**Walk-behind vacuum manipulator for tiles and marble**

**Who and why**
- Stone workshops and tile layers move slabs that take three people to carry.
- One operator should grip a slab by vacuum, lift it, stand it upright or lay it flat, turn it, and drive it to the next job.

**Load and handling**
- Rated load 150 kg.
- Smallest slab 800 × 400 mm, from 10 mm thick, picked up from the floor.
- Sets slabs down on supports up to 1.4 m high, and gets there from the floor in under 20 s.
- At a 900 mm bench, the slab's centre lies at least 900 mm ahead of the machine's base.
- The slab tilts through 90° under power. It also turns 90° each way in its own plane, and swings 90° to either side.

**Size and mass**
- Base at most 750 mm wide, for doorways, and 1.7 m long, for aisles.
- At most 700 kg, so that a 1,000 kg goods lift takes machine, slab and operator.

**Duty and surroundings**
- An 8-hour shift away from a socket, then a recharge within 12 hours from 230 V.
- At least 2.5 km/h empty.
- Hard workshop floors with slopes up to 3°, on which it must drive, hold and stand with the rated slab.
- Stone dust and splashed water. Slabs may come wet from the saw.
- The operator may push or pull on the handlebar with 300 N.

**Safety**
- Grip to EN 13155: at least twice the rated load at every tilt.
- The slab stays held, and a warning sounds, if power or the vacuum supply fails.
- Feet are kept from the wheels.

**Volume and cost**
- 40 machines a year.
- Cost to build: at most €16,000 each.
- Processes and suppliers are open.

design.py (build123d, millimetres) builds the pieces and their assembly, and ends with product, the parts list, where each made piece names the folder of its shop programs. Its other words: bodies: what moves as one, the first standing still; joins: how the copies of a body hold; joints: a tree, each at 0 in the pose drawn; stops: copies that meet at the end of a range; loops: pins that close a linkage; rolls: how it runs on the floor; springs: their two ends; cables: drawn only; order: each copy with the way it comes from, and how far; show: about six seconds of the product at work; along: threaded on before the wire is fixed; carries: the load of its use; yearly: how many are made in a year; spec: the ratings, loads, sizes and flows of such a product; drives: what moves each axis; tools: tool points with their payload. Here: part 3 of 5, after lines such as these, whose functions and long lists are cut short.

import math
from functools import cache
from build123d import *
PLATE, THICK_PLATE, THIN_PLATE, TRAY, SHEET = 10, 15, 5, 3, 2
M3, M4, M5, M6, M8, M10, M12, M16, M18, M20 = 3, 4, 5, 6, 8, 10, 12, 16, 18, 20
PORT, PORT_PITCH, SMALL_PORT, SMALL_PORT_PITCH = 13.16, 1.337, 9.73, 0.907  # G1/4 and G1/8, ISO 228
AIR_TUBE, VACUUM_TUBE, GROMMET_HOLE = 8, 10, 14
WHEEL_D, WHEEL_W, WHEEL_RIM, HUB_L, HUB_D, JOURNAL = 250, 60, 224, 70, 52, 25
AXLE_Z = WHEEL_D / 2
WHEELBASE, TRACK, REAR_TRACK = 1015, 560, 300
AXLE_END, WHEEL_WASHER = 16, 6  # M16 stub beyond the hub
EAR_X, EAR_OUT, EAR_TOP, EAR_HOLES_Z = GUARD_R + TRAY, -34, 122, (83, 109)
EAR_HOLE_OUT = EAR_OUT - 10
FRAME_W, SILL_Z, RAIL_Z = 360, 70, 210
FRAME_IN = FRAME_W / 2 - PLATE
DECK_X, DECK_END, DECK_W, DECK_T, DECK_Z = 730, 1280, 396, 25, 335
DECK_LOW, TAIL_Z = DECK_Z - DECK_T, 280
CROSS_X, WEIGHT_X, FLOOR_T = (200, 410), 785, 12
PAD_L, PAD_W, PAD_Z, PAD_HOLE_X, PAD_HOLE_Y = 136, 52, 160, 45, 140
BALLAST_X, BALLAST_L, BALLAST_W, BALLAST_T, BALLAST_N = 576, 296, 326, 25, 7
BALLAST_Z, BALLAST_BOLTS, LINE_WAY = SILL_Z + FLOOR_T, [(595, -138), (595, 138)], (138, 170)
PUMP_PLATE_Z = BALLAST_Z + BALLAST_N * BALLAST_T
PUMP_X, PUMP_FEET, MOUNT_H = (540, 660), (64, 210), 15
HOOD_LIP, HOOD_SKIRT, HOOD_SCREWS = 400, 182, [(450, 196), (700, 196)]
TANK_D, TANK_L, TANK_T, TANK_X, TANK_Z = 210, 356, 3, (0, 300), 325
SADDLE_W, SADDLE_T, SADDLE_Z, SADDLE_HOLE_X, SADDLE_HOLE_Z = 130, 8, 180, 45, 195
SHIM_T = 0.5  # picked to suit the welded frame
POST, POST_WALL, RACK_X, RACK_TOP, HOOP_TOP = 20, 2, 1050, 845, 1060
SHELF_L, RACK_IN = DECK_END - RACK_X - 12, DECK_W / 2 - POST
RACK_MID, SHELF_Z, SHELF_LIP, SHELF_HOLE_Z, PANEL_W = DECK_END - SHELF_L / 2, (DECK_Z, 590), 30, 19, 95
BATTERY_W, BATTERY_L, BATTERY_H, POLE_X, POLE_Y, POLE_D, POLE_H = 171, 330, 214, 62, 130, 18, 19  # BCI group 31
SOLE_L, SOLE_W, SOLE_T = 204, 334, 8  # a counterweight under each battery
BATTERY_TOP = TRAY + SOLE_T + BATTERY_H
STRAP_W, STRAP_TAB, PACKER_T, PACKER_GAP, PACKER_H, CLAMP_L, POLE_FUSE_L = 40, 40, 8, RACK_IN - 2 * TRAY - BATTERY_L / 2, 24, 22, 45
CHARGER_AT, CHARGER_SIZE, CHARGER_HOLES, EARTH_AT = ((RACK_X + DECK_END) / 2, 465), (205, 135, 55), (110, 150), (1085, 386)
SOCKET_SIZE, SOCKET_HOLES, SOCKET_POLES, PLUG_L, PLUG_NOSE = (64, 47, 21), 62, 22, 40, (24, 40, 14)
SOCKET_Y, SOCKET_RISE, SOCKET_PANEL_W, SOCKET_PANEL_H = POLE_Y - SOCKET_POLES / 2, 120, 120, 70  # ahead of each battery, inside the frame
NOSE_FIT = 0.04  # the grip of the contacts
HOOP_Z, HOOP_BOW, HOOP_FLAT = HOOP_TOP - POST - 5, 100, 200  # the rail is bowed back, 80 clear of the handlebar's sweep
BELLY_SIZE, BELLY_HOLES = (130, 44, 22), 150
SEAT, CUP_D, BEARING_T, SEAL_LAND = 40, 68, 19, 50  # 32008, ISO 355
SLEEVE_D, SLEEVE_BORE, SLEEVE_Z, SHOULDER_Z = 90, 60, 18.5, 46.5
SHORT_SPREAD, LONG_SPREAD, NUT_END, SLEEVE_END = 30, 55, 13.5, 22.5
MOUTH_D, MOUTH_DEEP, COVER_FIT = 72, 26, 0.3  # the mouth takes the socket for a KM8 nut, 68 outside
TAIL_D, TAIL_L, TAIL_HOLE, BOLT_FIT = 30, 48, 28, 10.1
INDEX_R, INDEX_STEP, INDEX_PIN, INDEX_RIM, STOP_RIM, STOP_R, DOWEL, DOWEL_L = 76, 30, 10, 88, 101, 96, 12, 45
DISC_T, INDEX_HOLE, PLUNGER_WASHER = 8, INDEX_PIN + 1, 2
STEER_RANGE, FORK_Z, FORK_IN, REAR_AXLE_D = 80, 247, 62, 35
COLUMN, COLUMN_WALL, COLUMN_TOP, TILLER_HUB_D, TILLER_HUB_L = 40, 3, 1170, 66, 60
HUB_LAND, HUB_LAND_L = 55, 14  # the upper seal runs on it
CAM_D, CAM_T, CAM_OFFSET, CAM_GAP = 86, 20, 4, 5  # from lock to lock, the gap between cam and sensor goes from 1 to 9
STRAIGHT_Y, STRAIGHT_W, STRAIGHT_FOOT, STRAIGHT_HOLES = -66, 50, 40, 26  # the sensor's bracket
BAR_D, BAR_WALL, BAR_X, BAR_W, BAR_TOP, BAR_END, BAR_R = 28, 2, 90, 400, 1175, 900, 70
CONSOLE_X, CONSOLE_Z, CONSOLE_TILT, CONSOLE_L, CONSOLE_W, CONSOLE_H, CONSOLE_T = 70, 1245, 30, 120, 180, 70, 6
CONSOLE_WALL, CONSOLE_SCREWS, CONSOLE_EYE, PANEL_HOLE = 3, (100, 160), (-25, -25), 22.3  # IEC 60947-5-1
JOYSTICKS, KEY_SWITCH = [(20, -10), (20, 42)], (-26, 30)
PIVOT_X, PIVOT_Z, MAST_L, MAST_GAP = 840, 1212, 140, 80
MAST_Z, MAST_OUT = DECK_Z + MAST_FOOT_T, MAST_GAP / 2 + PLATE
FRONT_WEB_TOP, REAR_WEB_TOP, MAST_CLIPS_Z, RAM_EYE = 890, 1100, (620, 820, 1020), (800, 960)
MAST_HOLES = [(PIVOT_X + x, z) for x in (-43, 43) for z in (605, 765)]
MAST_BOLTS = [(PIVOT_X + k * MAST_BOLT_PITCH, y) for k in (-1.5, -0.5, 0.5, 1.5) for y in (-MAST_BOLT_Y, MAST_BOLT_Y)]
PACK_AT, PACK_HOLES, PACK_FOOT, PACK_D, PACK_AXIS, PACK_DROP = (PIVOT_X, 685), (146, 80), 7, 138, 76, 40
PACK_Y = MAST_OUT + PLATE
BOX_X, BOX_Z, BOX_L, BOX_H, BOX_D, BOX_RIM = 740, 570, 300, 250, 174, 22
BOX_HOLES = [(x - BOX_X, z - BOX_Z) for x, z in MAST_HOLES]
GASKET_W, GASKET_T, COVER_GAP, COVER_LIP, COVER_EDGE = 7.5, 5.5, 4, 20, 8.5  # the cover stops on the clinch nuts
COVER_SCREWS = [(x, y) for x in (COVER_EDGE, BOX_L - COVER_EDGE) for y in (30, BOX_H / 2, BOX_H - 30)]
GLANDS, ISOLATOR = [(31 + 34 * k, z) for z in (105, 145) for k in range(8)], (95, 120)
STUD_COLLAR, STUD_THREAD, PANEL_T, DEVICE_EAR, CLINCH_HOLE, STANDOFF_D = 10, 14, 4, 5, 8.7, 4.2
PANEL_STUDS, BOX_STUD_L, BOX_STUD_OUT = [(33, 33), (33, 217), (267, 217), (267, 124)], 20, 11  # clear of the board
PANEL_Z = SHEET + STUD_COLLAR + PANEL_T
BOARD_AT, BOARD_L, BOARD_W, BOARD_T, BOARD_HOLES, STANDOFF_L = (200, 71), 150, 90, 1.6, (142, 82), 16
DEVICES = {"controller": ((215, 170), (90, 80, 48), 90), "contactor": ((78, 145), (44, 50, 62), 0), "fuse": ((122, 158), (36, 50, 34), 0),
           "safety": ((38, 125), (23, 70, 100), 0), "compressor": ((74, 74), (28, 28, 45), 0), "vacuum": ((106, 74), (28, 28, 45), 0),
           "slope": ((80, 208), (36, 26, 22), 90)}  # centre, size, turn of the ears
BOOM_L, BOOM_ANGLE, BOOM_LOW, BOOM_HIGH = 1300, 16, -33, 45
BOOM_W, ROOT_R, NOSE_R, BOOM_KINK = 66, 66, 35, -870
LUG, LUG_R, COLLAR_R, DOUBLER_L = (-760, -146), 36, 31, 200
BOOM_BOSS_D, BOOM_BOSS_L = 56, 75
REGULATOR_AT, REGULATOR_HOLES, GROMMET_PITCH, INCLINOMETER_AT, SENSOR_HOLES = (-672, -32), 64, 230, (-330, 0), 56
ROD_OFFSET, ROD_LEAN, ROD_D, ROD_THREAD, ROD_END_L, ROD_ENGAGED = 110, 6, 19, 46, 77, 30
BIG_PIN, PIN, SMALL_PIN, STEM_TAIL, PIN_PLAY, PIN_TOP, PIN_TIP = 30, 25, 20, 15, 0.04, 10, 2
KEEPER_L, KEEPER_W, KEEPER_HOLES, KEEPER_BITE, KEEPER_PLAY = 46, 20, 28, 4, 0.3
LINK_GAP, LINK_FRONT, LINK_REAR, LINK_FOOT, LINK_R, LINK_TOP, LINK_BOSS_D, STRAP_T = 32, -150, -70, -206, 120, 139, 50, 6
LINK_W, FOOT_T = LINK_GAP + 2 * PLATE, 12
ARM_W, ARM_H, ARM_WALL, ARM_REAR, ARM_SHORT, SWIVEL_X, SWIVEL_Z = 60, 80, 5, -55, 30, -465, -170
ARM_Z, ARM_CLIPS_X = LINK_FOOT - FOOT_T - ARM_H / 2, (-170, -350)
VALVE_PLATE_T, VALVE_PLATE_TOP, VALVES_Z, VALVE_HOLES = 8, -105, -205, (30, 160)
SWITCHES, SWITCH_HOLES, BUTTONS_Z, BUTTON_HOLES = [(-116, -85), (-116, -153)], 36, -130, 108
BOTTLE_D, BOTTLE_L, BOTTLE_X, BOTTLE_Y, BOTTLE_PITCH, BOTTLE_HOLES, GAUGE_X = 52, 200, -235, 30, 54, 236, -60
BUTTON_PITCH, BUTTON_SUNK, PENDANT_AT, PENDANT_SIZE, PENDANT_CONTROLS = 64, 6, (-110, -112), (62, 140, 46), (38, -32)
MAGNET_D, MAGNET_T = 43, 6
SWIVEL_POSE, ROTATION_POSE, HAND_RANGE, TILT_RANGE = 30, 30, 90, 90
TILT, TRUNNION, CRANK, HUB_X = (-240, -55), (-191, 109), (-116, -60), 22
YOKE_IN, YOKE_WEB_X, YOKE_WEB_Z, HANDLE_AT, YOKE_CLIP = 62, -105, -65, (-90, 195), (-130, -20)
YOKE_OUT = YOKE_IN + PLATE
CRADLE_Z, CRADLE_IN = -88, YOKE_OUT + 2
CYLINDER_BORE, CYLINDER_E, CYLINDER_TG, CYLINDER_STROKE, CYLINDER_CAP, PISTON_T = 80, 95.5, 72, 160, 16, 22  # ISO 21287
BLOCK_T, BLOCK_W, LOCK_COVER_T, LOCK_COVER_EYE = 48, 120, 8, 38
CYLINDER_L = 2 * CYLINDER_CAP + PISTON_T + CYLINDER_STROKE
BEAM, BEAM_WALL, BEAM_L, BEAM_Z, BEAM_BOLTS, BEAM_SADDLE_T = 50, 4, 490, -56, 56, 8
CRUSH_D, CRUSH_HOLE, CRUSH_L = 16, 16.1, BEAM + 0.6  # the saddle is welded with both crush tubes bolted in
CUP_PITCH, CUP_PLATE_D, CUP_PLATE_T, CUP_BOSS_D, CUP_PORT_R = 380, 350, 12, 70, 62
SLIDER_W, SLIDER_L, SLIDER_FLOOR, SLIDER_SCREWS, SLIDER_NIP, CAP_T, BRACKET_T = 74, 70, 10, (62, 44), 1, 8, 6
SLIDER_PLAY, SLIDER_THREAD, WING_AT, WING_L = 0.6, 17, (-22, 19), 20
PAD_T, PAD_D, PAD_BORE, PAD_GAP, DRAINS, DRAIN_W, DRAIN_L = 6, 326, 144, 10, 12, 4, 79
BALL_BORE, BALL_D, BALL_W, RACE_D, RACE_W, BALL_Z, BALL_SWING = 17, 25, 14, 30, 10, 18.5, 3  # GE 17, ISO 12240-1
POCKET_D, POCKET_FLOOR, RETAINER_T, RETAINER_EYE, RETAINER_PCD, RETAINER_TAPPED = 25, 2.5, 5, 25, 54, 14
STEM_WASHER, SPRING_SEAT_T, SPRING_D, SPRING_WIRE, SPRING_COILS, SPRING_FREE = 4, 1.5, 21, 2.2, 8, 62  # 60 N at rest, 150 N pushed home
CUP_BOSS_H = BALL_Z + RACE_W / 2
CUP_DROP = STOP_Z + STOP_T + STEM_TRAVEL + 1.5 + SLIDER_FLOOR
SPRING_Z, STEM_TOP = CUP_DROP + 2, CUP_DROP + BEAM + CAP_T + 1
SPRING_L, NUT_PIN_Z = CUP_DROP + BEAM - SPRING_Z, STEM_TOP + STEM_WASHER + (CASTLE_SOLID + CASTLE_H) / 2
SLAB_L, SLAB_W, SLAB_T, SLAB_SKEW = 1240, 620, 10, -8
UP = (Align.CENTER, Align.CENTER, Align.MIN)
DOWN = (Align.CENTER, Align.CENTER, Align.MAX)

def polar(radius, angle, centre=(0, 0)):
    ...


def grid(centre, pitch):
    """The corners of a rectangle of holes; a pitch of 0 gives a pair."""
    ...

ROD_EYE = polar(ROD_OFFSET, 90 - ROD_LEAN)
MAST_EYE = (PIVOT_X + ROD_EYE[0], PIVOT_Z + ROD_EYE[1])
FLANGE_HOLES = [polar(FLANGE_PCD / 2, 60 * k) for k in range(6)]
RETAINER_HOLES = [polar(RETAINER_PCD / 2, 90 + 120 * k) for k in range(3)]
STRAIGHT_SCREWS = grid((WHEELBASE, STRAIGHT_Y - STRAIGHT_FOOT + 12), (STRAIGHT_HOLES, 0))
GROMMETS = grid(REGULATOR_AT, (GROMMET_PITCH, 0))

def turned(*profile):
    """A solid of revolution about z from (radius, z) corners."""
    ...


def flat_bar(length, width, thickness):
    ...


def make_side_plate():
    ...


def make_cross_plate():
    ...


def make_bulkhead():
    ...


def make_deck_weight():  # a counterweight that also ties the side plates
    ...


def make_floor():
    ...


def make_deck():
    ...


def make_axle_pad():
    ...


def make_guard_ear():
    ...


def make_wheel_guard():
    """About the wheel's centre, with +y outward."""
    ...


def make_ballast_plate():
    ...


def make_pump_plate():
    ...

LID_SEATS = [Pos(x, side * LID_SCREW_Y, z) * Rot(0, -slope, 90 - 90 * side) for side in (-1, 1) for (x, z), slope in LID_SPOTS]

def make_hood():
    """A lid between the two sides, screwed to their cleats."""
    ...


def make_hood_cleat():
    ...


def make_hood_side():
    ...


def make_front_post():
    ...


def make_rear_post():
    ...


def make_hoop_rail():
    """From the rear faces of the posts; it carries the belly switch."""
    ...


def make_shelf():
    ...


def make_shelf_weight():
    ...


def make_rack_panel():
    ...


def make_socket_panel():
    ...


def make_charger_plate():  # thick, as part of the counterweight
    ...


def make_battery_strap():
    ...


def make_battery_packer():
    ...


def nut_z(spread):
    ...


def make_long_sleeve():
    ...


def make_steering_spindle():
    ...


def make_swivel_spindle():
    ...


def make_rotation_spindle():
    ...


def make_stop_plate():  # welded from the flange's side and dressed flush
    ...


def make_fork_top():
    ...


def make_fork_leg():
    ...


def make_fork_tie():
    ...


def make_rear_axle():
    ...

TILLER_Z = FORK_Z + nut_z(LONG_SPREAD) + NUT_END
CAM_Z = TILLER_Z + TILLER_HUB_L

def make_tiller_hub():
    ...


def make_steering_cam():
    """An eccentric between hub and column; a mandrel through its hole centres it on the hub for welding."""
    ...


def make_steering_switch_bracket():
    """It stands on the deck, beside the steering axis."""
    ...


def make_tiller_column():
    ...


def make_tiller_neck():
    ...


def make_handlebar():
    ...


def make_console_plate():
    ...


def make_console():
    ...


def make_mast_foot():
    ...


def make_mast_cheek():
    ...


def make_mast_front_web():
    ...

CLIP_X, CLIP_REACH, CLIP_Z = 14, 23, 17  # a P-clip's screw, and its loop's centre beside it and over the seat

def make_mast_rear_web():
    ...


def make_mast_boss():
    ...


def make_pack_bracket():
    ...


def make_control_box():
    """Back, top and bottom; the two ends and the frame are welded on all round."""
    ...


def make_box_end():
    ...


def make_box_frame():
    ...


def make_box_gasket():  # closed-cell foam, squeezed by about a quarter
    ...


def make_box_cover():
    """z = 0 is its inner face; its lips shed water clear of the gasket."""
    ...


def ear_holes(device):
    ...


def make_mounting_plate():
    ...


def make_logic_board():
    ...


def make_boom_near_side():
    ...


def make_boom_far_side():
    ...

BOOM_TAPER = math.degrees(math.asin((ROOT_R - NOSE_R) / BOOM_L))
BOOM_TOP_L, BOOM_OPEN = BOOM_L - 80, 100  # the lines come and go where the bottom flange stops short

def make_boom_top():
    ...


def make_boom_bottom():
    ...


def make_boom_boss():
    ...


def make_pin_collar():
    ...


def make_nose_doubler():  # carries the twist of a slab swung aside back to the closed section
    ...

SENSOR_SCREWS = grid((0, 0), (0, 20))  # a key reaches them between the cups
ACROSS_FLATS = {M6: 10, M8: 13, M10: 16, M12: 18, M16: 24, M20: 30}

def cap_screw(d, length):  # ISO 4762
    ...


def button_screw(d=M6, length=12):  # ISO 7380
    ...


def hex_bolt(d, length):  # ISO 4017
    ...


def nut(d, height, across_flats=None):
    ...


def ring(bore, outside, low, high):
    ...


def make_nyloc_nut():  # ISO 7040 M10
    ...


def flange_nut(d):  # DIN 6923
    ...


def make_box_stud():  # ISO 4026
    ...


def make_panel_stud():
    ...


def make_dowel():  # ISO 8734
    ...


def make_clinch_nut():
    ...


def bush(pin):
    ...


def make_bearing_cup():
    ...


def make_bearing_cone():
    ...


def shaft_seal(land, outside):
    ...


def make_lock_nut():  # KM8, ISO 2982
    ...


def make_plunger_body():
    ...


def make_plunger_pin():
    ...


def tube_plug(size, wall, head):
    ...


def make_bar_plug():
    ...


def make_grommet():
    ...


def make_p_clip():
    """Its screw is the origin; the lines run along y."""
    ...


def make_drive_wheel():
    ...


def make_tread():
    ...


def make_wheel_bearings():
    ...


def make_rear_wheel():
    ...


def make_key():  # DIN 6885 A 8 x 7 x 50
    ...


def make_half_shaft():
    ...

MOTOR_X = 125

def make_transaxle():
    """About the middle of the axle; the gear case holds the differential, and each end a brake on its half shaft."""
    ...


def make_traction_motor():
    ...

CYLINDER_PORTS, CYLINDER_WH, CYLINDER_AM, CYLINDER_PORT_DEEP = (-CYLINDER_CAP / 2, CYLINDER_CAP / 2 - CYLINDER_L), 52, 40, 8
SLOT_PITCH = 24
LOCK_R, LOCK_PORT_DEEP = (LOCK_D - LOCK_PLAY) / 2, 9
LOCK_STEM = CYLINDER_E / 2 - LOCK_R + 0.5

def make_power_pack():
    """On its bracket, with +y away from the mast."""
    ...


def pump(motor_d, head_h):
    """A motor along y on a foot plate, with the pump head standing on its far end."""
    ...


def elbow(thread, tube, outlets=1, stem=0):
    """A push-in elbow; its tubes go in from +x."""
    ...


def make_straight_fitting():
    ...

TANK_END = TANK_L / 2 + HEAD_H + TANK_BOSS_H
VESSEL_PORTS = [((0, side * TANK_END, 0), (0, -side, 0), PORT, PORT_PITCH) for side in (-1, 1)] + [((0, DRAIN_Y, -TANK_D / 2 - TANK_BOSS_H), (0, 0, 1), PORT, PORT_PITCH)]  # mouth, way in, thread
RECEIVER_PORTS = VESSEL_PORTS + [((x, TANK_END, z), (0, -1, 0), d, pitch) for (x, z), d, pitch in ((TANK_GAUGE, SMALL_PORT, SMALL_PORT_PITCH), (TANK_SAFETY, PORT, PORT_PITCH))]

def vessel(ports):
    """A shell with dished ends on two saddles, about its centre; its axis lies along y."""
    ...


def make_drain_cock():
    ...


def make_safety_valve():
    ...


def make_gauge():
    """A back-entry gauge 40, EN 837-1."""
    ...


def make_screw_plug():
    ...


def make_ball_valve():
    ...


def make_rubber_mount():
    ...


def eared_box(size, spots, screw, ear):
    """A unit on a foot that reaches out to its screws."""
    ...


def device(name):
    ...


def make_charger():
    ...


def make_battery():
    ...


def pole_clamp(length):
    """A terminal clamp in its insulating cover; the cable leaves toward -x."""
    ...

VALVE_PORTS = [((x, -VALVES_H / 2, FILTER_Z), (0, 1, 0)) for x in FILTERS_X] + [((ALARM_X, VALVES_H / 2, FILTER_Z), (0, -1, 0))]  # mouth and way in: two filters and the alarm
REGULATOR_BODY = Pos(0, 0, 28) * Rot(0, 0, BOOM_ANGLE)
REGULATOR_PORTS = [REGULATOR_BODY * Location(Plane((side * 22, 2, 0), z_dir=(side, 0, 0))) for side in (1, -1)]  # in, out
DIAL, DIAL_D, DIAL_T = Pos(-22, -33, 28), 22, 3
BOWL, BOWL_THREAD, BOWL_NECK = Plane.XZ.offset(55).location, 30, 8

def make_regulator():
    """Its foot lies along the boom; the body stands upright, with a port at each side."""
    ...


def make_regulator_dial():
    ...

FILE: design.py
def make_regulator_bowl():
    return turned((0, -BOWL_NECK), (BOWL_THREAD / 2, -BOWL_NECK), (BOWL_THREAD / 2, 0), (18, 0), (18, 66), (8, 78), (4, 78), (4, 90), (0, 90))


def barrel_sensor(reach):
    """An M18 sensor with its lock nut on z = 0; it looks down."""
    with BuildPart() as sensor:
        add(turned((0, -reach), (M18 / 2, -reach), (M18 / 2, 14), (5, 14), (5, 20), (0, 20)))
        add(nut(M18, 4, 24))
    return sensor.part


def make_gland():
    with BuildPart() as gland:
        add(turned((6.5, -9), (M20 / 2, -9), (M20 / 2, 0), (12, 0), (12, 21), (9, 27), (6.5, 27)))
        add(nut(M20, 6.5, 25))
    return gland.part


def operator(*head):
    """A 22 mm panel control: its neck passes the panel below z = 0."""
    return turned((0, -13), (11, -13), (11, 0), (14.75, 0), *head)


def make_stop_button():
    return operator((14.75, 11), (10, 11), (10, 20), (20, 24), (20, 33), (14, 39), (0, 39))


def make_joystick():
    return operator((14.75, 6), (9, 14), (4, 22), (4, 40), (9, 46), (9, 58), (5, 63), (0, 63))


def make_key_switch():
    with BuildPart() as switch:
        add(operator((14.75, 11), (10, 16), (0, 16)))
        with Locations((0, 0, 16)):
            Box(20, 3, 22, align=UP)
    return switch.part


def make_isolator_knob():
    with BuildPart() as knob:
        add(operator((24, 0.5), (24, 10), (0, 10)))
        with Locations((0, 0, 10)):
            Box(52, 12, 16, align=UP)
    return knob.part


def contact_block(width, depth):
    """It screws onto the control's neck from behind the panel."""
    with BuildPart() as block:
        Cylinder(14.5, 12, align=DOWN)
        with Locations((0, 0, -12)):
            Box(width, width, depth - 12, align=DOWN)
        Cylinder(11, 12, align=DOWN, mode=Mode.SUBTRACT)
    return block.part


def make_pendant():
    """Its back lies on z = 0, flush with the magnet."""
    with BuildPart() as pendant:
        with BuildSketch():
            RectangleRounded(*PENDANT_SIZE[:2], 10)
        extrude(amount=PENDANT_SIZE[2])
        fillet(pendant.edges().group_by(Axis.Z)[-1], 4)
        with Locations(*[(0, y, PENDANT_SIZE[2]) for y in PENDANT_CONTROLS]):
            Hole(11, 13)
        Cylinder(MAGNET_D / 2, MAGNET_T, align=UP, mode=Mode.SUBTRACT)
    return pendant.part


def make_battery_plug():
    with BuildPart() as plug:
        Box(PLUG_L, SOCKET_SIZE[1], SOCKET_SIZE[2] - 2, align=(Align.MIN, Align.CENTER, Align.CENTER))
        Box(*PLUG_NOSE, align=(Align.MAX, Align.CENTER, Align.CENTER))
    return plug.part


PLUG_SEAT = Pos(SOCKET_SIZE[0] / 2, 0, SOCKET_SIZE[2] / 2)


def make_battery_socket():
    with BuildPart() as socket:
        add(eared_box(SOCKET_SIZE, grid((0, 0), (0, SOCKET_HOLES)), M6, THIN_PLATE))
        with Locations(PLUG_SEAT):
            Box(PLUG_NOSE[0], *[size - NOSE_FIT for size in PLUG_NOSE[1:]], align=(Align.MAX, Align.CENTER, Align.CENTER), mode=Mode.SUBTRACT)
    return socket.part


def make_slab():
    return flat_bar(SLAB_W, SLAB_L, SLAB_T)


# ---------------------------------------------------------------- Where things lie

X, Y, Z = Vector(1, 0, 0), Vector(0, 1, 0), Vector(0, 0, 1)
SIDES = (-1, 1)
GROUND = Location()


def seat(frame, point, way, across=None):
    """A place in that frame whose z points along way, and whose x along across."""
    return frame * Location(Plane(origin=point, x_dir=across, z_dir=way))


def spot(frame, *point):
    return (frame * Pos(*point)).position


def along(frame, *way):
    return spot(frame, *way) - frame.position


def each(piece, places):
    return [place * piece for place in places]


def pair(frame, y):
    return [frame * Pos(0, side * y, 0) for side in SIDES]


STEER = Pos(WHEELBASE, 0, 0)
CONSOLE = STEER * Pos(CONSOLE_X, 0, CONSOLE_Z) * Rot(0, CONSOLE_TILT, 0)
BOX = seat(GROUND, (BOX_X, -MAST_OUT, BOX_Z), -Y, X)
PANEL = BOX * Pos(0, 0, PANEL_Z)
BOX_FACE = BOX * Pos(0, 0, BOX_D + SHEET)
PACK = Pos(PACK_AT[0], PACK_Y, PACK_AT[1])
CHARGER_Y = DECK_W / 2 + BALLAST_T
CHARGER = seat(GROUND, (CHARGER_AT[0], CHARGER_Y, CHARGER_AT[1]), Y, X)
EARTH = seat(GROUND, (EARTH_AT[0], CHARGER_Y, EARTH_AT[1]), Y, X)
BOOM = Pos(PIVOT_X, 0, PIVOT_Z) * Rot(0, BOOM_ANGLE, 0)
ROD = Pos(MAST_EYE[0], 0, MAST_EYE[1]) * Rot(0, BOOM_ANGLE, 0)
LINK = Pos(spot(BOOM, -BOOM_L, 0, 0))
HEAD = LINK * Pos(SWIVEL_X, 0, SWIVEL_Z) * Rot(0, 0, SWIVEL_POSE)
CRADLE = HEAD * Pos(TILT[0], 0, TILT[1])
CUPS = CRADLE * Pos(HUB_X, 0, CRADLE_Z - THICK_PLATE - SLEEVE_Z) * Rot(0, 0, ROTATION_POSE)
REGULATOR = seat(BOOM, (REGULATOR_AT[0], -BOOM_W / 2, REGULATOR_AT[1]), -Y, X)
INCLINOMETER = seat(BOOM, (INCLINOMETER_AT[0], BOOM_W / 2, INCLINOMETER_AT[1]), Y, X)
VALVES = seat(LINK, (ARM_REAR + VALVE_PLATE_T, 0, VALVES_Z), X, Y)
BUTTONS = seat(LINK, (LINK_FRONT, 0, BUTTONS_Z), -X, -Y)
SWITCH_SEATS = [seat(LINK, (x, -LINK_W / 2, z), -Y, X) for x, z in SWITCHES]
FILTERS = [seat(VALVES, mouth, -Y, -Z) for mouth, _ in VALVE_PORTS[:2]]
ALARM = seat(VALVES, VALVE_PORTS[2][0], Y)
BOTTLES = [seat(LINK, (BOTTLE_X, ARM_W / 2, ARM_Z - side * BOTTLE_PITCH / 2), Y, X) for side in SIDES]
PENDANT = seat(LINK, (PENDANT_AT[0], LINK_W / 2, PENDANT_AT[1]), Y, -X)
PENDANT_SEATS = [PENDANT * Pos(0, y, PENDANT_SIZE[2]) for y in PENDANT_CONTROLS]
BELLY = seat(GROUND, (DECK_END + HOOP_BOW, 0, HOOP_Z + POST / 2), X, Y)
STRAIGHT = seat(STEER, (0, STRAIGHT_Y - THIN_PLATE, CAM_Z + CAM_T / 2), -Y)
STRAIGHT_REACH = THIN_PLATE - STRAIGHT_Y - CAM_D / 2 - CAM_GAP
SOCKETS = [seat(GROUND, (RACK_X - BRACKET_T, SOCKET_Y, z + SOCKET_RISE), -X, Z) for z in SHELF_Z]

LIFT_SPAN = Vector(RAM_EYE[0], 0, RAM_EYE[1]) - spot(BOOM, LUG[0], 0, LUG[1])
BARREL = Pos(spot(BOOM, LUG[0], 0, LUG[1])) * Rot(0, -math.degrees(math.atan2(LIFT_SPAN.Z, LIFT_SPAN.X)), 0)
TILT_SPAN = Vector(TILT[0] + CRANK[0] - TRUNNION[0], 0, TILT[1] + CRANK[1] - TRUNNION[1])
BLOCK = HEAD * Pos(TRUNNION[0], 0, TRUNNION[1]) * Rot(0, math.degrees(math.atan2(TILT_SPAN.X, TILT_SPAN.Z)), 0)
CYLINDER = BLOCK * Pos(0, 0, -BLOCK_T / 2)
TILT_OUT = CYLINDER_STROKE - 0.3

# Steering, swivel and frontal rotation
SPINDLES = [STEER * Pos(0, 0, FORK_Z), HEAD * Rot(180, 0, 0), CUPS * Rot(0, 0, 90)]
SPREADS = [LONG_SPREAD, LONG_SPREAD, SHORT_SPREAD]
BEARINGS = [place for frame, spread in zip(SPINDLES, SPREADS) for place in (frame * Pos(0, 0, SHOULDER_Z) * Rot(180, 0, 0), frame * Pos(0, 0, SHOULDER_Z + spread))]
PLUNGERS = [HEAD * Pos(INDEX_R, 0, THICK_PLATE + PLUNGER_WASHER), CRADLE * Pos(HUB_X + INDEX_R, 0, CRADLE_Z + PLUNGER_WASHER)]

HUBS = [seat(GROUND, (x, side * (track - HUB_L) / 2, AXLE_Z), side * Y, Z) for x, track in ((0, TRACK), (WHEELBASE, REAR_TRACK)) for side in SIDES]
GUARDS = [Pos(x, side * track / 2, AXLE_Z) * Rot(0, 0, 90 - 90 * side) for x, track in ((0, TRACK), (WHEELBASE, REAR_TRACK)) for side in SIDES]
TANKS = [Pos(x, 0, TANK_Z) for x in TANK_X]
TANK_PORTS = [seat(tank, (0, side * TANK_END, 0), side * Y, way) for tank, ways in zip(TANKS, ((-X, X), (X, -X))) for side, way in zip(SIDES, ways)]
SHELVES = [Pos(RACK_MID, 0, z) for z in SHELF_Z]
POLES = [shelf * Pos(-POLE_X, side * POLE_Y, BATTERY_TOP) * Rot(0, 0, turn) for shelf in SHELVES for side, turn in zip(SIDES, (-90, 0))]  # minus, plus
PACKERS = [seat(shelf, way * (half + PACKER_GAP) + Z * (BATTERY_TOP - 7 - PACKER_H / 2), -way, way.cross(Z)) for shelf in SHELVES for half, axis in ((BATTERY_W / 2, X), (BATTERY_L / 2, Y)) for way in (-axis, axis)]
POSTS = [Pos(x, side * (RACK_IN + POST / 2), DECK_Z) for x in (RACK_X + POST / 2, DECK_END - POST / 2) for side in SIDES]
PUMP_MOUNTS = [Pos(x, y, PUMP_PLATE_Z + PLATE) for centre in PUMP_X for x, y in grid((centre, 0), PUMP_FEET)]
PUMPS = [Pos(x, 0, PUMP_PLATE_Z + PLATE + MOUNT_H) for x in PUMP_X]
CONTROLS = [CONSOLE * Pos(x, y, CONSOLE_T + CONSOLE_H) for x, y in (*JOYSTICKS, KEY_SWITCH)] + [seat(CONSOLE, (0, -CONSOLE_W / 2, CONSOLE_T + CONSOLE_H / 2), -Y, X)]
CONTACTS = [control * Pos(0, 0, -CONSOLE_WALL) for control in CONTROLS]
ISOLATOR_SEAT = seat(BOX, (ISOLATOR[0], BOX_H, ISOLATOR[1]), Y, X)
GLAND_SEATS = [seat(BOX, (x, 0, z), -Y, X) for x, z in GLANDS]
CLIPS = [seat(GROUND, (PIVOT_X + MAST_L / 2, CLIP_X, z), X, Y) for z in MAST_CLIPS_Z] + [seat(LINK, (x, CLIP_X, ARM_Z - ARM_H / 2), -Z, Y) for x in ARM_CLIPS_X]
CLIPS += [seat(HEAD, (YOKE_CLIP[0], YOKE_OUT, YOKE_CLIP[1]), Y, X)]
SLIDERS = [CUPS * Pos(0, side * CUP_PITCH / 2, BEAM_Z - BEAM / 2) for side in SIDES]
CUP_SEATS = [slider * Pos(0, 0, -CUP_DROP) * Rot(0, 0, 90 - 90 * side) for slider, side in zip(SLIDERS, SIDES)]
CUP_PORTS = [cup * Pos(0, -CUP_PORT_R, CUP_PLATE_T) * Rot(0, 0, turn) for cup, turn in zip(CUP_SEATS, (180, -90))]
STEM_FEET = [seat(cup, (0, 0, BALL_Z - BALL_W / 2), -Z) for cup in CUP_SEATS]
THROTTLES = [seat(CYLINDER, (CYLINDER_E / 2, 0, z), X, way) for z, way in zip(CYLINDER_PORTS, (-Y - 2 * Z, Y + Z))]
TRANSMITTER = CYLINDER * Pos(SLOT_PITCH / 2, (CYLINDER_E - 5) / 2, -CYLINDER_L / 2) * Rot(0, 0, 90)
LOCK_PORT = seat(BLOCK, (-LOCK_R - LOCK_STEM, 0, 0), -X, -Z)
ROD_ENDS = [seat(ROD, (0, 0, 0), X, -Z), seat(ROD, (-BOOM_L, 0, 0), -X, Z), BLOCK * Pos(0, 0, TILT_SPAN.length)]
SLAB = CUPS * Pos(0, 0, BEAM_Z - BEAM / 2 - CUP_DROP - PAD_T - SLAB_T) * Rot(0, 0, SLAB_SKEW)


def pin_seat(frame, centre, y, keeper):
    across = polar(1, keeper)
    return seat(frame, (centre[0], y, centre[1]), (0, y, 0), (across[0], 0, across[1]))


PINS = {  # copy: diameter, body, place
    "Boom pin-1": (BIG_PIN, "chassis", pin_seat(GROUND, (PIVOT_X, PIVOT_Z), -MAST_OUT, 270)),
    "Ram pin-1": (PIN, "chassis", pin_seat(GROUND, RAM_EYE, -MAST_OUT, 0)),
    "Rod pin-1": (SMALL_PIN, "chassis", pin_seat(GROUND, MAST_EYE, -MAST_OUT, 270)),
    "Knuckle pin-1": (PIN, "boom", pin_seat(BOOM, (-BOOM_L, 0), -BOOM_W / 2 - PLATE, 0)),
    "Knuckle pin-2": (PIN, "boom", pin_seat(BOOM, LUG, -BOOM_W / 2 - PLATE, 90)),
    "Eye pin-1": (SMALL_PIN, "link", pin_seat(LINK, ROD_EYE, -LINK_W / 2, 180)),
    "Eye pin-2": (SMALL_PIN, "cradle", pin_seat(CRADLE, CRANK, -LINK_W / 2, 0)),
    "Stub pin-1": (SMALL_PIN, "cradle", pin_seat(CRADLE, (0, 0), -CRADLE_IN - PLATE, 270)),
    "Stub pin-2": (SMALL_PIN, "cradle", pin_seat(CRADLE, (0, 0), CRADLE_IN + PLATE, 270)),
    "Stub pin-3": (SMALL_PIN, "yoke", pin_seat(HEAD, TRUNNION, -YOKE_OUT, 270)),
    "Stub pin-4": (SMALL_PIN, "yoke", pin_seat(HEAD, TRUNNION, YOKE_OUT, 270)),
}
KEEPERS = [place * Pos(d / 2 - KEEPER_BITE, 0, 0) for d, _, place in PINS.values()]


def pin_places(piece):
    return [place for copy, (_, _, place) in PINS.items() if copy.startswith(piece)]


def on(frame, spots, z):
    return [frame * Pos(x, y, z) for x, y in spots]


def outward(frame, centre, y):
    return [seat(frame, (centre[0], side * y, centre[1]), side * Y) for side in SIDES]


# Screws in tapped holes go in with thread locker; fittings, gauges and valves with thread sealant.
SEATS = {  # small parts that go in along their own z
    "Guard screw": [seat(guard, (side * (EAR_X + TRAY), EAR_HOLE_OUT, z - AXLE_Z), side * X) for guard in GUARDS for side in SIDES for z in EAR_HOLES_Z],
    "Wheel washer": [hub * Pos(0, 0, HUB_L) for hub in HUBS],
    "Wheel lock nut": [hub * Pos(0, 0, HUB_L + WHEEL_WASHER) for hub in HUBS],
    "Axle bolt": on(GROUND, grid((0, 0), (2 * PAD_HOLE_X, 2 * PAD_HOLE_Y)), PAD_Z + THICK_PLATE),
    "Tank screw": [place for x in TANK_X for hole in grid((x, SADDLE_HOLE_Z), (2 * SADDLE_HOLE_X, 0)) for place in outward(GROUND, hole, FRAME_W / 2)],
    "Tank shim": [place for x in TANK_X for hole in grid((x, SADDLE_HOLE_Z), (2 * SADDLE_HOLE_X, 0)) for place in outward(GROUND, hole, FRAME_IN - SHIM_T)],
    "Drain cock": [seat(tank, VESSEL_PORTS[2][0], -Z) for tank in TANKS],
    "Air gauge": [seat(TANKS[0], RECEIVER_PORTS[3][0], Y, -X)],
    "Safety valve": [seat(TANKS[0], RECEIVER_PORTS[4][0], Y)],
    "Ballast washer": on(GROUND, BALLAST_BOLTS, PUMP_PLATE_Z + PLATE),
    "Ballast bolt": on(GROUND, BALLAST_BOLTS, PUMP_PLATE_Z + PLATE + 2.5),
    "Rubber mount": PUMP_MOUNTS,
    "Pump screw": [mount * Pos(0, 0, MOUNT_H + THIN_PLATE) for mount in PUMP_MOUNTS],
    "Hood screw": [place for hole in HOOD_SCREWS for place in outward(GROUND, hole, FRAME_W / 2 + SHEET)],
    "Lid screw": LID_SEATS,
    "Strap nut": [place * Rot(180, 0, 0) for shelf in SHELVES for place in outward(shelf, (0, SHELF_HOLE_Z), RACK_IN - 2 * TRAY)],
    "Strap washer": [place for shelf in SHELVES for place in outward(shelf, (0, SHELF_HOLE_Z), RACK_IN)],
    "Strap screw": [place for shelf in SHELVES for place in outward(shelf, (0, SHELF_HOLE_Z), RACK_IN + 1.6)],
    "Post plug": [post * Pos(0, 0, top - DECK_Z) for post, top in zip(POSTS, (RACK_TOP, RACK_TOP, HOOP_TOP, HOOP_TOP))],
    "Rack screw": on(BELLY, grid((0, 0), (BELLY_HOLES, 0)), THIN_PLATE) + [place for socket in SOCKETS for place in on(socket, grid((0, 0), (0, SOCKET_HOLES)), THIN_PLATE)],
    "Deck screw": on(GROUND, STRAIGHT_SCREWS, DECK_Z + THIN_PLATE),
    "Steering sensor": [STRAIGHT],
    "Steering seal": [SPINDLES[0] * Pos(0, 0, nut_z(LONG_SPREAD) + SLEEVE_END) * Rot(180, 0, 0)],
    "Mast washer": on(GROUND, MAST_BOLTS, MAST_Z),
    "Mast bolt": on(GROUND, MAST_BOLTS, MAST_Z + 3),

    "Bracket screw": [seat(GROUND, (x, PACK_Y, z), Y) for x, z in MAST_HOLES],
    "Pack screw": [seat(PACK, (x, PACK_FOOT, z), Y) for x, z in grid((0, 0), PACK_HOLES)],
    "Charger screw": on(CHARGER, grid((0, 0), CHARGER_HOLES), THIN_PLATE),
    "Earth lug": [EARTH],
    "Earth screw": [EARTH * Pos(0, 0, 1)],
    "Box stud": on(BOX, BOX_HOLES, BOX_STUD_OUT),
    "Box nut": on(BOX, BOX_HOLES, SHEET),
    "Panel stud": on(BOX, PANEL_STUDS, SHEET),
    "Panel nut": on(PANEL, PANEL_STUDS, 0),
    "Clinch nut": on(BOX_FACE, COVER_SCREWS, 0),
    "Cover screw": on(BOX_FACE, COVER_SCREWS, COVER_GAP + SHEET),
    "Device screw": on(PANEL, [hole for name in DEVICES for hole in ear_holes(name)], DEVICE_EAR),
    "Standoff": on(PANEL, grid(BOARD_AT, BOARD_HOLES), -PANEL_T),
    "Board screw": on(PANEL, grid(BOARD_AT, BOARD_HOLES), STANDOFF_L - PANEL_T + BOARD_T),
    "Cable gland": GLAND_SEATS + [seat(CONSOLE, (*CONSOLE_EYE, 0), -Z)],
    "Gland nut": [gland * Pos(0, 0, -SHEET) * Rot(180, 0, 0) for gland in GLAND_SEATS],
    "Clip screw": [clip * Pos(0, 0, 2) for clip in CLIPS],
    "Console insert": [seat(CONSOLE, (x, y, CONSOLE_T), -Z) for x, y in grid((0, 0), CONSOLE_SCREWS)],
    "Console screw": [seat(CONSOLE, (x, y, 0), -Z) for x, y in grid((0, 0), CONSOLE_SCREWS)],
    "Handlebar plug": [seat(STEER, (BAR_X, side * BAR_W / 2, BAR_END), -Z) for side in SIDES],
    "Tiller bolt": [seat(STEER, (0, -TILLER_HUB_D / 2, TILLER_Z + TAIL_HOLE), -Y)],
    "Tiller nut": [seat(STEER, (0, TILLER_HUB_D / 2, TILLER_Z + TAIL_HOLE), Y)],
    "Shaft seal": [frame * Pos(0, 0, SLEEVE_Z) for frame in SPINDLES],
    "Spindle lock nut": [frame * Pos(0, 0, nut_z(spread)) for frame, spread in zip(SPINDLES, SPREADS)],
    "Flange screw": [seat(frame, (x, y, -grip), -Z) for frame, grip in zip(SPINDLES, (THICK_PLATE, THICK_PLATE, DISC_T + PLATE)) for x, y in FLANGE_HOLES],
    "Stop dowel": [STEER * Pos(-STOP_R, 0, FORK_Z - THICK_PLATE), seat(HEAD, (-STOP_R, 0, THICK_PLATE), -Z), seat(CRADLE, (HUB_X - STOP_R, 0, CRADLE_Z), -Z)],
    "Plunger washer": [plunger * Pos(0, 0, -PLUNGER_WASHER) for plunger in PLUNGERS],
    "Boom bush": outward(BOOM, (0, 0), BOOM_BOSS_L / 2),
    "Knuckle bush": outward(LINK, (0, 0), LINK_W / 2),
    "Tilt bush": outward(HEAD, TILT, YOKE_OUT) + outward(BLOCK, (0, 0), BLOCK_W / 2),
    "Keeper screw": [place for keeper in KEEPERS for place in on(keeper, grid((KEEPER_W / 2, 0), (0, KEEPER_HOLES)), THIN_PLATE)],
    "Rod nut": [end * Pos(0, 0, -ROD_END_L - 10) for end in ROD_ENDS],
    "Boom screw": on(REGULATOR, grid((0, 0), (REGULATOR_HOLES, 0)), 7) + on(INCLINOMETER, grid((0, 0), (SENSOR_HOLES, 0)), 7),
    "Regulator fitting": [REGULATOR * port for port in REGULATOR_PORTS],
    "Boom grommet": [seat(BOOM, (x, -BOOM_W / 2, z), -Y) for x, z in GROMMETS[::-1]],
    "Bottle screw": [place for bottle in BOTTLES for place in on(bottle, grid((0, 0), (BOTTLE_HOLES, 0)), THIN_PLATE)],
    "Vacuum gauge": [bottle * Pos(GAUGE_X, 0, BOTTLE_Y + BOTTLE_D / 2 + 4) * Rot(0, 0, 180) for bottle in BOTTLES],
    "Link screw": on(VALVES, grid((0, 0), VALVE_HOLES), THIN_PLATE) + on(BUTTONS, grid((0, 0), (0, BUTTON_HOLES)), 6)
    + [place for switch in SWITCH_SEATS for place in on(switch, grid((0, 0), (SWITCH_HOLES, 0)), THIN_PLATE)],
    "Handle": on(HEAD, grid((HANDLE_AT[0], 0), (0, 2 * HANDLE_AT[1])), 15 + PLATE),
    "Cylinder screw": on(BLOCK, grid((0, 0), (CYLINDER_TG, CYLINDER_TG)), BLOCK_T / 2 + LOCK_COVER_T),
    "Throttle elbow": THROTTLES,
    "Lock elbow": [LOCK_PORT],
    "Crush tube": [seat(CUPS, (0, y, BEAM_Z), X) for y in (-BEAM_BOLTS / 2, BEAM_BOLTS / 2)],
    "Beam bolt": [seat(CUPS, (-CRUSH_L / 2 - BEAM_SADDLE_T, y, BEAM_Z), -X) for y in (-BEAM_BOLTS / 2, BEAM_BOLTS / 2)],
    "Beam nut": [seat(CUPS, (CRUSH_L / 2 + BEAM_SADDLE_T, y, BEAM_Z), X) for y in (-BEAM_BOLTS / 2, BEAM_BOLTS / 2)],
    "Beam plug": [seat(CUPS, (0, side * BEAM_L / 2, BEAM_Z), side * Y, X) for side in SIDES],
    "Slider screw": [place for slider in SLIDERS for place in on(slider, grid((0, 0), SLIDER_SCREWS), BEAM + CAP_T)],
    "Sensor screw": [seat(CUPS, (x, y, BEAM_Z - BEAM / 2 - BRACKET_T), -Z) for x, y in SENSOR_SCREWS],
    "Stem bush": [seat(slider, (0, 0, -SLIDER_FLOOR), -Z) for slider in SLIDERS],
    "Tail bush": [slider * Pos(0, 0, BEAM + CAP_T) for slider in SLIDERS],
    "Stem washer": STEM_FEET,
    "Stem screw": [foot * Pos(0, 0, STEM_WASHER) for foot in STEM_FEET],
    "Tail washer": [cup * Pos(0, 0, STEM_TOP) for cup in CUP_SEATS],
    "Stem nut": [cup * Pos(0, 0, STEM_TOP + STEM_WASHER) for cup in CUP_SEATS],
    "Spring pin": [seat(cup, (0, ACROSS_FLATS[M10] / 2, NUT_PIN_Z), Y, X) for cup in CUP_SEATS],
    "Wing screw": [seat(slider, (-BEAM / 2 - WING_L, *WING_AT), -X, Y) for slider in SLIDERS],
    "Spring seat": [cup * Pos(0, 0, SPRING_Z - SPRING_SEAT_T) for cup in CUP_SEATS],
    "Stem spring": [cup * Pos(0, 0, SPRING_Z) for cup in CUP_SEATS],
    "Retainer screw": [place for cup in CUP_SEATS for place in on(cup, RETAINER_HOLES, CUP_BOSS_H + RETAINER_T)],
    "Cup elbow": CUP_PORTS,
}

if __name__ == "__main__":
    assembly = Compound(children=[
        *each(make_side_plate(), pair(GROUND, FRAME_IN + PLATE / 2)),  # Side plate
        *each(make_cross_plate(), [Pos(x, 0, 0) for x in CROSS_X]),  # Cross plate
        seat(GROUND, (DECK_X, 0, (SILL_Z + DECK_LOW) / 2), X, Z) * make_bulkhead(),  # Bulkhead-1
        Pos(0, 0, DECK_LOW - BALLAST_T) * make_deck_weight(),  # Deck weight-1
        Pos(0, 0, SILL_Z) * make_floor(),  # Floor-1
        Pos(0, 0, DECK_LOW) * make_deck(),  # Deck-1
        *each(make_axle_pad(), [Pos(0, 0, PAD_Z) * Rot(0, 0, turn) for turn in (180, 0)]),  # Axle pad
        *each(make_guard_ear(), [Pos(side * (EAR_X - PLATE / 2), 0, 0) * Rot(0, 0, turn) for turn in (180, 0) for side in SIDES]),  # Guard ear
        SPINDLES[0] * make_long_sleeve(),  # Steering sleeve-1
        SPINDLES[0] * Pos(0, 0, SLEEVE_Z) * make_stop_plate(),  # Stop plate-1
        *each(make_front_post(), POSTS[:2]),  # Front post
        *each(make_rear_post(), POSTS[2:]),  # Rear post
        Pos(DECK_END, 0, HOOP_Z) * make_hoop_rail(),  # Hoop rail-1
        BELLY * eared_box(BELLY_SIZE, grid((0, 0), (BELLY_HOLES, 0)), M6, THIN_PLATE),  # Belly switch-1
        *each(make_shelf(), SHELVES + [Pos(RACK_MID, 0, RACK_TOP) * Rot(180, 0, 0)]),  # Shelf
        seat(GROUND, (DECK_END - 6 - PANEL_W / 2, -DECK_W / 2, (SHELF_Z[1] + RACK_TOP) / 2), -Y, X) * make_rack_panel(),  # Rack panel-1
        *each(make_socket_panel(), [Pos(RACK_X, 0, z + SOCKET_RISE) for z in SHELF_Z]),  # Socket panel
        *each(make_battery_socket(), SOCKETS),  # Battery socket
        *each(make_battery_plug(), [socket * PLUG_SEAT for socket in SOCKETS]),  # Battery plug
        *each(button_screw(), SEATS["Rack screw"]),  # Rack screw
        Pos(0, DECK_W / 2, 0) * make_charger_plate(),  # Charger plate-1
        *each(tube_plug(POST, POST_WALL, 3), SEATS["Post plug"]),  # Post plug
        *each(make_shelf_weight(), [shelf * Pos(0, 0, TRAY) for shelf in SHELVES]),  # Shelf weight
        *each(make_battery(), [shelf * Pos(0, 0, TRAY + SOLE_T) for shelf in SHELVES]),  # Battery
        *each(make_battery_strap(), SHELVES),  # Battery strap
        *each(make_battery_packer(), PACKERS),  # Battery packer
        *each(pole_clamp(CLAMP_L), POLES[::2]),  # Battery terminal
        *each(pole_clamp(POLE_FUSE_L), POLES[1::2]),  # Battery fuse
        *each(make_clinch_nut(), SEATS["Strap nut"]),  # Strap nut
        *each(ring(6.4, 12, 0, 1.6), SEATS["Strap washer"]),  # Strap washer
        *each(button_screw(), SEATS["Strap screw"]),  # Strap screw

        Pos(0, 0, AXLE_Z) * make_transaxle(),  # Transaxle case-1
        seat(GROUND, (MOTOR_X, -30, AXLE_Z), Y) * make_traction_motor(),  # Traction motor-1
        *each(make_half_shaft(), HUBS[:2]),  # Half shaft
        *each(hex_bolt(M12, 30), SEATS["Axle bolt"]),  # Axle bolt
        *each(make_key(), HUBS[:2]),  # Wheel key
        *each(make_drive_wheel(), HUBS[:2]),  # Drive wheel
        *each(make_tread(), HUBS[:2]),  # Drive wheel tread
        *each(make_rear_wheel(), HUBS[2:]),  # Rear wheel
        *each(make_tread(), HUBS[2:]),  # Rear wheel tread
        *each(make_wheel_bearings(), HUBS[2:]),  # Rear wheel bearings
        *each(ring(17, 40, 0, WHEEL_WASHER), SEATS["Wheel washer"]),  # Wheel washer
        *each(nut(M16, 8), SEATS["Wheel lock nut"]),  # Wheel lock nut
        *each(make_wheel_guard(), GUARDS),  # Wheel guard
        *each(button_screw(), SEATS["Guard screw"]),  # Guard screw

        TANKS[0] * vessel(RECEIVER_PORTS),  # Air receiver-1
        TANKS[1] * vessel(VESSEL_PORTS),  # Vacuum reservoir-1
        *each(make_drain_cock(), SEATS["Drain cock"]),  # Drain cock
        *each(make_gauge(), SEATS["Air gauge"]),  # Air gauge
        *each(make_safety_valve(), SEATS["Safety valve"]),  # Safety valve
        *each(ring(8.2, 14, 0, SHIM_T), SEATS["Tank shim"]),  # Tank shim
        *each(cap_screw(M8, 20), SEATS["Tank screw"]),  # Tank screw
        TANK_PORTS[0] * make_ball_valve(),  # Dump valve-1
        TANK_PORTS[2] * make_screw_plug(),  # Tank plug-1
        TANK_PORTS[1] * elbow(PORT, AIR_TUBE, 2),  # Receiver elbow-1
        TANK_PORTS[3] * elbow(PORT, VACUUM_TUBE, 2),  # Tank elbow-1

        *each(make_ballast_plate(), [Pos(0, 0, BALLAST_Z + k * BALLAST_T) for k in range(BALLAST_N)]),  # Ballast plate
        Pos(0, 0, PUMP_PLATE_Z) * make_pump_plate(),  # Pump plate-1
        *each(ring(13, 24, 0, 2.5), SEATS["Ballast washer"]),  # Ballast washer
        *each(hex_bolt(M12, 200), SEATS["Ballast bolt"]),  # Ballast bolt
        *each(make_rubber_mount(), SEATS["Rubber mount"]),  # Rubber mount
        PUMPS[0] * pump(80, 120),  # Vacuum pump-1
        PUMPS[1] * pump(100, 175),  # Compressor-1
        *each(button_screw(), SEATS["Pump screw"]),  # Pump screw
        GROUND * make_hood(),  # Hood-1
        *each(make_hood_side(), pair(GROUND, (FRAME_W + SHEET) / 2)),  # Hood side
        *each(make_hood_cleat(), [place * Pos(0, 0, -SHEET) for place in LID_SEATS]),  # Hood cleat
        *each(button_screw(), SEATS["Hood screw"]),  # Hood screw
        *each(button_screw(), SEATS["Lid screw"]),  # Lid screw

        SPINDLES[0] * make_steering_spindle(),  # Steering spindle-1
        SPINDLES[1] * make_swivel_spindle(),  # Swivel spindle-1
        SPINDLES[2] * make_rotation_spindle(),  # Rotation spindle-1
        *each(make_bearing_cup(), BEARINGS),  # Bearing outer ring
        *each(make_bearing_cone(), BEARINGS),  # Bearing inner ring
        *each(shaft_seal(SEAL_LAND, CUP_D), SEATS["Shaft seal"]),  # Shaft seal
        *each(shaft_seal(HUB_LAND, MOUTH_D + COVER_FIT), SEATS["Steering seal"]),  # Steering seal
        *each(make_lock_nut(), SEATS["Spindle lock nut"]),  # Spindle lock nut
        *each(cap_screw(M10, 30), SEATS["Flange screw"]),  # Flange screw
        *each(make_dowel(), SEATS["Stop dowel"]),  # Stop dowel
        *each(ring(20.2, 28, 0, PLUNGER_WASHER), SEATS["Plunger washer"]),  # Plunger washer
        *each(make_plunger_body(), PLUNGERS),  # Index plunger body
        *each(make_plunger_pin(), PLUNGERS),  # Index plunger pin

        STEER * Pos(0, 0, FORK_Z - THICK_PLATE) * make_fork_top(),  # Fork top-1
        *each(make_fork_leg(), pair(STEER, FORK_IN + PLATE / 2)),  # Fork leg
        *each(make_fork_tie(), [STEER * Pos(side * (EAR_X - PLATE / 2), 0, 0) for side in SIDES]),  # Fork tie
        seat(STEER, (0, 0, AXLE_Z), Y) * make_rear_axle(),  # Rear axle-1
        STEER * Pos(0, 0, TILLER_Z) * make_tiller_hub(),  # Tiller hub-1
        STEER * Pos(0, 0, CAM_Z) * make_steering_cam(),  # Steering cam-1
        STEER * Pos(0, 0, CAM_Z + CAM_T) * make_tiller_column(),  # Tiller column-1
        STEER * Pos(0, 0, COLUMN_TOP) * tube_plug(COLUMN, COLUMN_WALL, 4),  # Column plug-1
        STEER * make_tiller_neck(),  # Tiller neck-1
        STEER * Pos(BAR_X, 0, 0) * make_handlebar(),  # Handlebar-1
        *each(make_bar_plug(), SEATS["Handlebar plug"]),  # Handlebar plug
        *each(hex_bolt(M10, 80), SEATS["Tiller bolt"]),  # Tiller bolt
        *each(make_nyloc_nut(), SEATS["Tiller nut"]),  # Tiller nut
        STEER * Pos(0, 0, DECK_Z) * make_steering_switch_bracket(),  # Steering switch bracket-1
        *each(cap_screw(M8, 20), SEATS["Deck screw"]),  # Deck screw
        *each(barrel_sensor(STRAIGHT_REACH), SEATS["Steering sensor"]),  # Steering sensor
        CONSOLE * make_console_plate(),  # Console plate-1
        CONSOLE * Pos(0, 0, CONSOLE_T) * make_console(),  # Console-1
        *each(make_joystick(), CONTROLS[:2]),  # Joystick
        CONTROLS[2] * make_key_switch(),  # Key switch-1
        CONTROLS[3] * make_stop_button(),  # Emergency stop button-1
        *each(contact_block(30, 42), CONTACTS[:2]),  # Joystick contacts
        CONTACTS[2] * contact_block(30, 42),  # Key switch contacts-1
        CONTACTS[3] * contact_block(30, 42),  # Emergency stop contacts-1
        *each(ring(M4, M4 + 1, -8, 0), SEATS["Console insert"]),  # Console insert
        *each(cap_screw(M4, 12), SEATS["Console screw"]),  # Console screw

        Pos(0, 0, DECK_Z) * make_mast_foot(),  # Mast foot-1
        *each(make_mast_cheek(), pair(GROUND, (MAST_GAP + PLATE) / 2)),  # Mast cheek
        seat(GROUND, (PIVOT_X - MAST_L / 2, 0, (MAST_Z + FRONT_WEB_TOP) / 2), X, Z) * make_mast_front_web(),  # Mast front web-1
        Pos(PIVOT_X + MAST_L / 2, 0, 0) * make_mast_rear_web(),  # Mast rear web-1
        *each(make_mast_boss(), [place * Rot(180, 0, 0) for place in outward(GROUND, MAST_EYE, MAST_GAP / 2)]),  # Mast boss
        *each(ring(17, 30, 0, 3), SEATS["Mast washer"]),  # Mast washer
        *each(hex_bolt(M16, 45), SEATS["Mast bolt"]),  # Mast bolt
        *each(make_p_clip(), CLIPS),  # Line clip
        *each(button_screw(M5), SEATS["Clip screw"]),  # Clip screw
        Pos(0, MAST_OUT, 0) * make_pack_bracket(),  # Pack bracket-1
        *each(cap_screw(M8, 20), SEATS["Bracket screw"]),  # Bracket screw
        PACK * make_power_pack(),  # Power pack-1
        *each(cap_screw(M8, 16), SEATS["Pack screw"]),  # Pack screw
        CHARGER * make_charger(),  # Charger-1
        *each(button_screw(), SEATS["Charger screw"]),  # Charger screw
        *each(ring(6.4, 13, 0, 1), SEATS["Earth lug"]),  # Earth lug
        *each(button_screw(), SEATS["Earth screw"]),  # Earth screw

        BOX * make_control_box(),  # Control box-1
        *each(make_box_end(), [BOX * Pos(x, 0, 0) for x in (-SHEET, BOX_L)]),  # Control box end
        BOX * Pos(0, 0, BOX_D) * make_box_frame(),  # Control box frame-1
        BOX_FACE * make_box_gasket(),  # Control box gasket-1
        BOX_FACE * Pos(0, 0, COVER_GAP) * make_box_cover(),  # Control box cover-1
        PANEL * Pos(0, 0, -PANEL_T) * make_mounting_plate(),  # Mounting plate-1
        *each(make_box_stud(), SEATS["Box stud"]),  # Box stud
        *each(flange_nut(M8), SEATS["Box nut"]),  # Box nut
        *each(make_panel_stud(), SEATS["Panel stud"]),  # Panel stud
        *each(flange_nut(M6), SEATS["Panel nut"]),  # Panel nut
        *each(make_clinch_nut(), SEATS["Clinch nut"]),  # Clinch nut
        *each(button_screw(), SEATS["Cover screw"]),  # Cover screw
        PANEL * Pos(*DEVICES["controller"][0]) * device("controller"),  # Traction controller-1
        PANEL * Pos(*DEVICES["contactor"][0]) * device("contactor"),  # Contactor-1
        PANEL * Pos(*DEVICES["fuse"][0]) * device("fuse"),  # Main fuse-1
        PANEL * Pos(*DEVICES["safety"][0]) * device("safety"),  # Safety relay-1
        *each(device("vacuum"), [PANEL * Pos(*DEVICES[name][0]) for name in ("compressor", "vacuum")]),  # Pump relay
        PANEL * Pos(*DEVICES["slope"][0]) * device("slope"),  # Slope switch-1
        *each(cap_screw(M4, 10), SEATS["Device screw"]),  # Device screw
        *each(ring(M3, STANDOFF_D, 0, STANDOFF_L), SEATS["Standoff"]),  # Standoff
        PANEL * Pos(*BOARD_AT, STANDOFF_L - PANEL_T) * make_logic_board(),  # Logic board-1
        *each(cap_screw(M3, 6), SEATS["Board screw"]),  # Board screw
        ISOLATOR_SEAT * make_isolator_knob(),  # Isolator knob-1
        ISOLATOR_SEAT * Pos(0, 0, -SHEET) * contact_block(46, 48),  # Isolator switch-1
        *each(make_gland(), SEATS["Cable gland"]),  # Cable gland
        *each(nut(M20, 6, 26), SEATS["Gland nut"]),  # Gland nut

        BOOM * Pos(0, -(BOOM_W - THIN_PLATE) / 2, 0) * make_boom_near_side(),  # Boom near side-1
        BOOM * Pos(0, (BOOM_W - THIN_PLATE) / 2, 0) * make_boom_far_side(),  # Boom far side-1
        BOOM * Rot(0, -BOOM_TAPER, 0) * Pos(-BOOM_TOP_L / 2, 0, ROOT_R - THIN_PLATE) * make_boom_top(),  # Boom top-1
        BOOM * make_boom_bottom(),  # Boom bottom-1
        seat(BOOM, (0, 0, 0), Y) * make_boom_boss(),  # Boom boss-1
        *each(make_pin_collar(), pair(BOOM * Pos(LUG[0], 0, LUG[1]) * Rot(0, -90, 0), (BOOM_W + PLATE) / 2)),  # Pin collar
        *each(make_nose_doubler(), pair(BOOM * Pos(-BOOM_L, 0, 0), (BOOM_W + PLATE) / 2)),  # Nose doubler
        *each(bush(BIG_PIN), SEATS["Boom bush"]),  # Boom bush
        REGULATOR * make_regulator(),  # Filter regulator-1
        REGULATOR * REGULATOR_BODY * DIAL * make_regulator_dial(),  # Regulator dial-1
        REGULATOR * REGULATOR_BODY * BOWL * make_regulator_bowl(),  # Regulator bowl-1
        *each(make_straight_fitting(), SEATS["Regulator fitting"]),  # Regulator fitting
        *each(make_grommet(), SEATS["Boom grommet"]),  # Boom grommet
        INCLINOMETER * eared_box((40, 36, 22), grid((0, 0), (SENSOR_HOLES, 0)), M5, 7),  # Boom inclinometer-1
        *each(button_screw(M5), SEATS["Boom screw"]),  # Boom screw
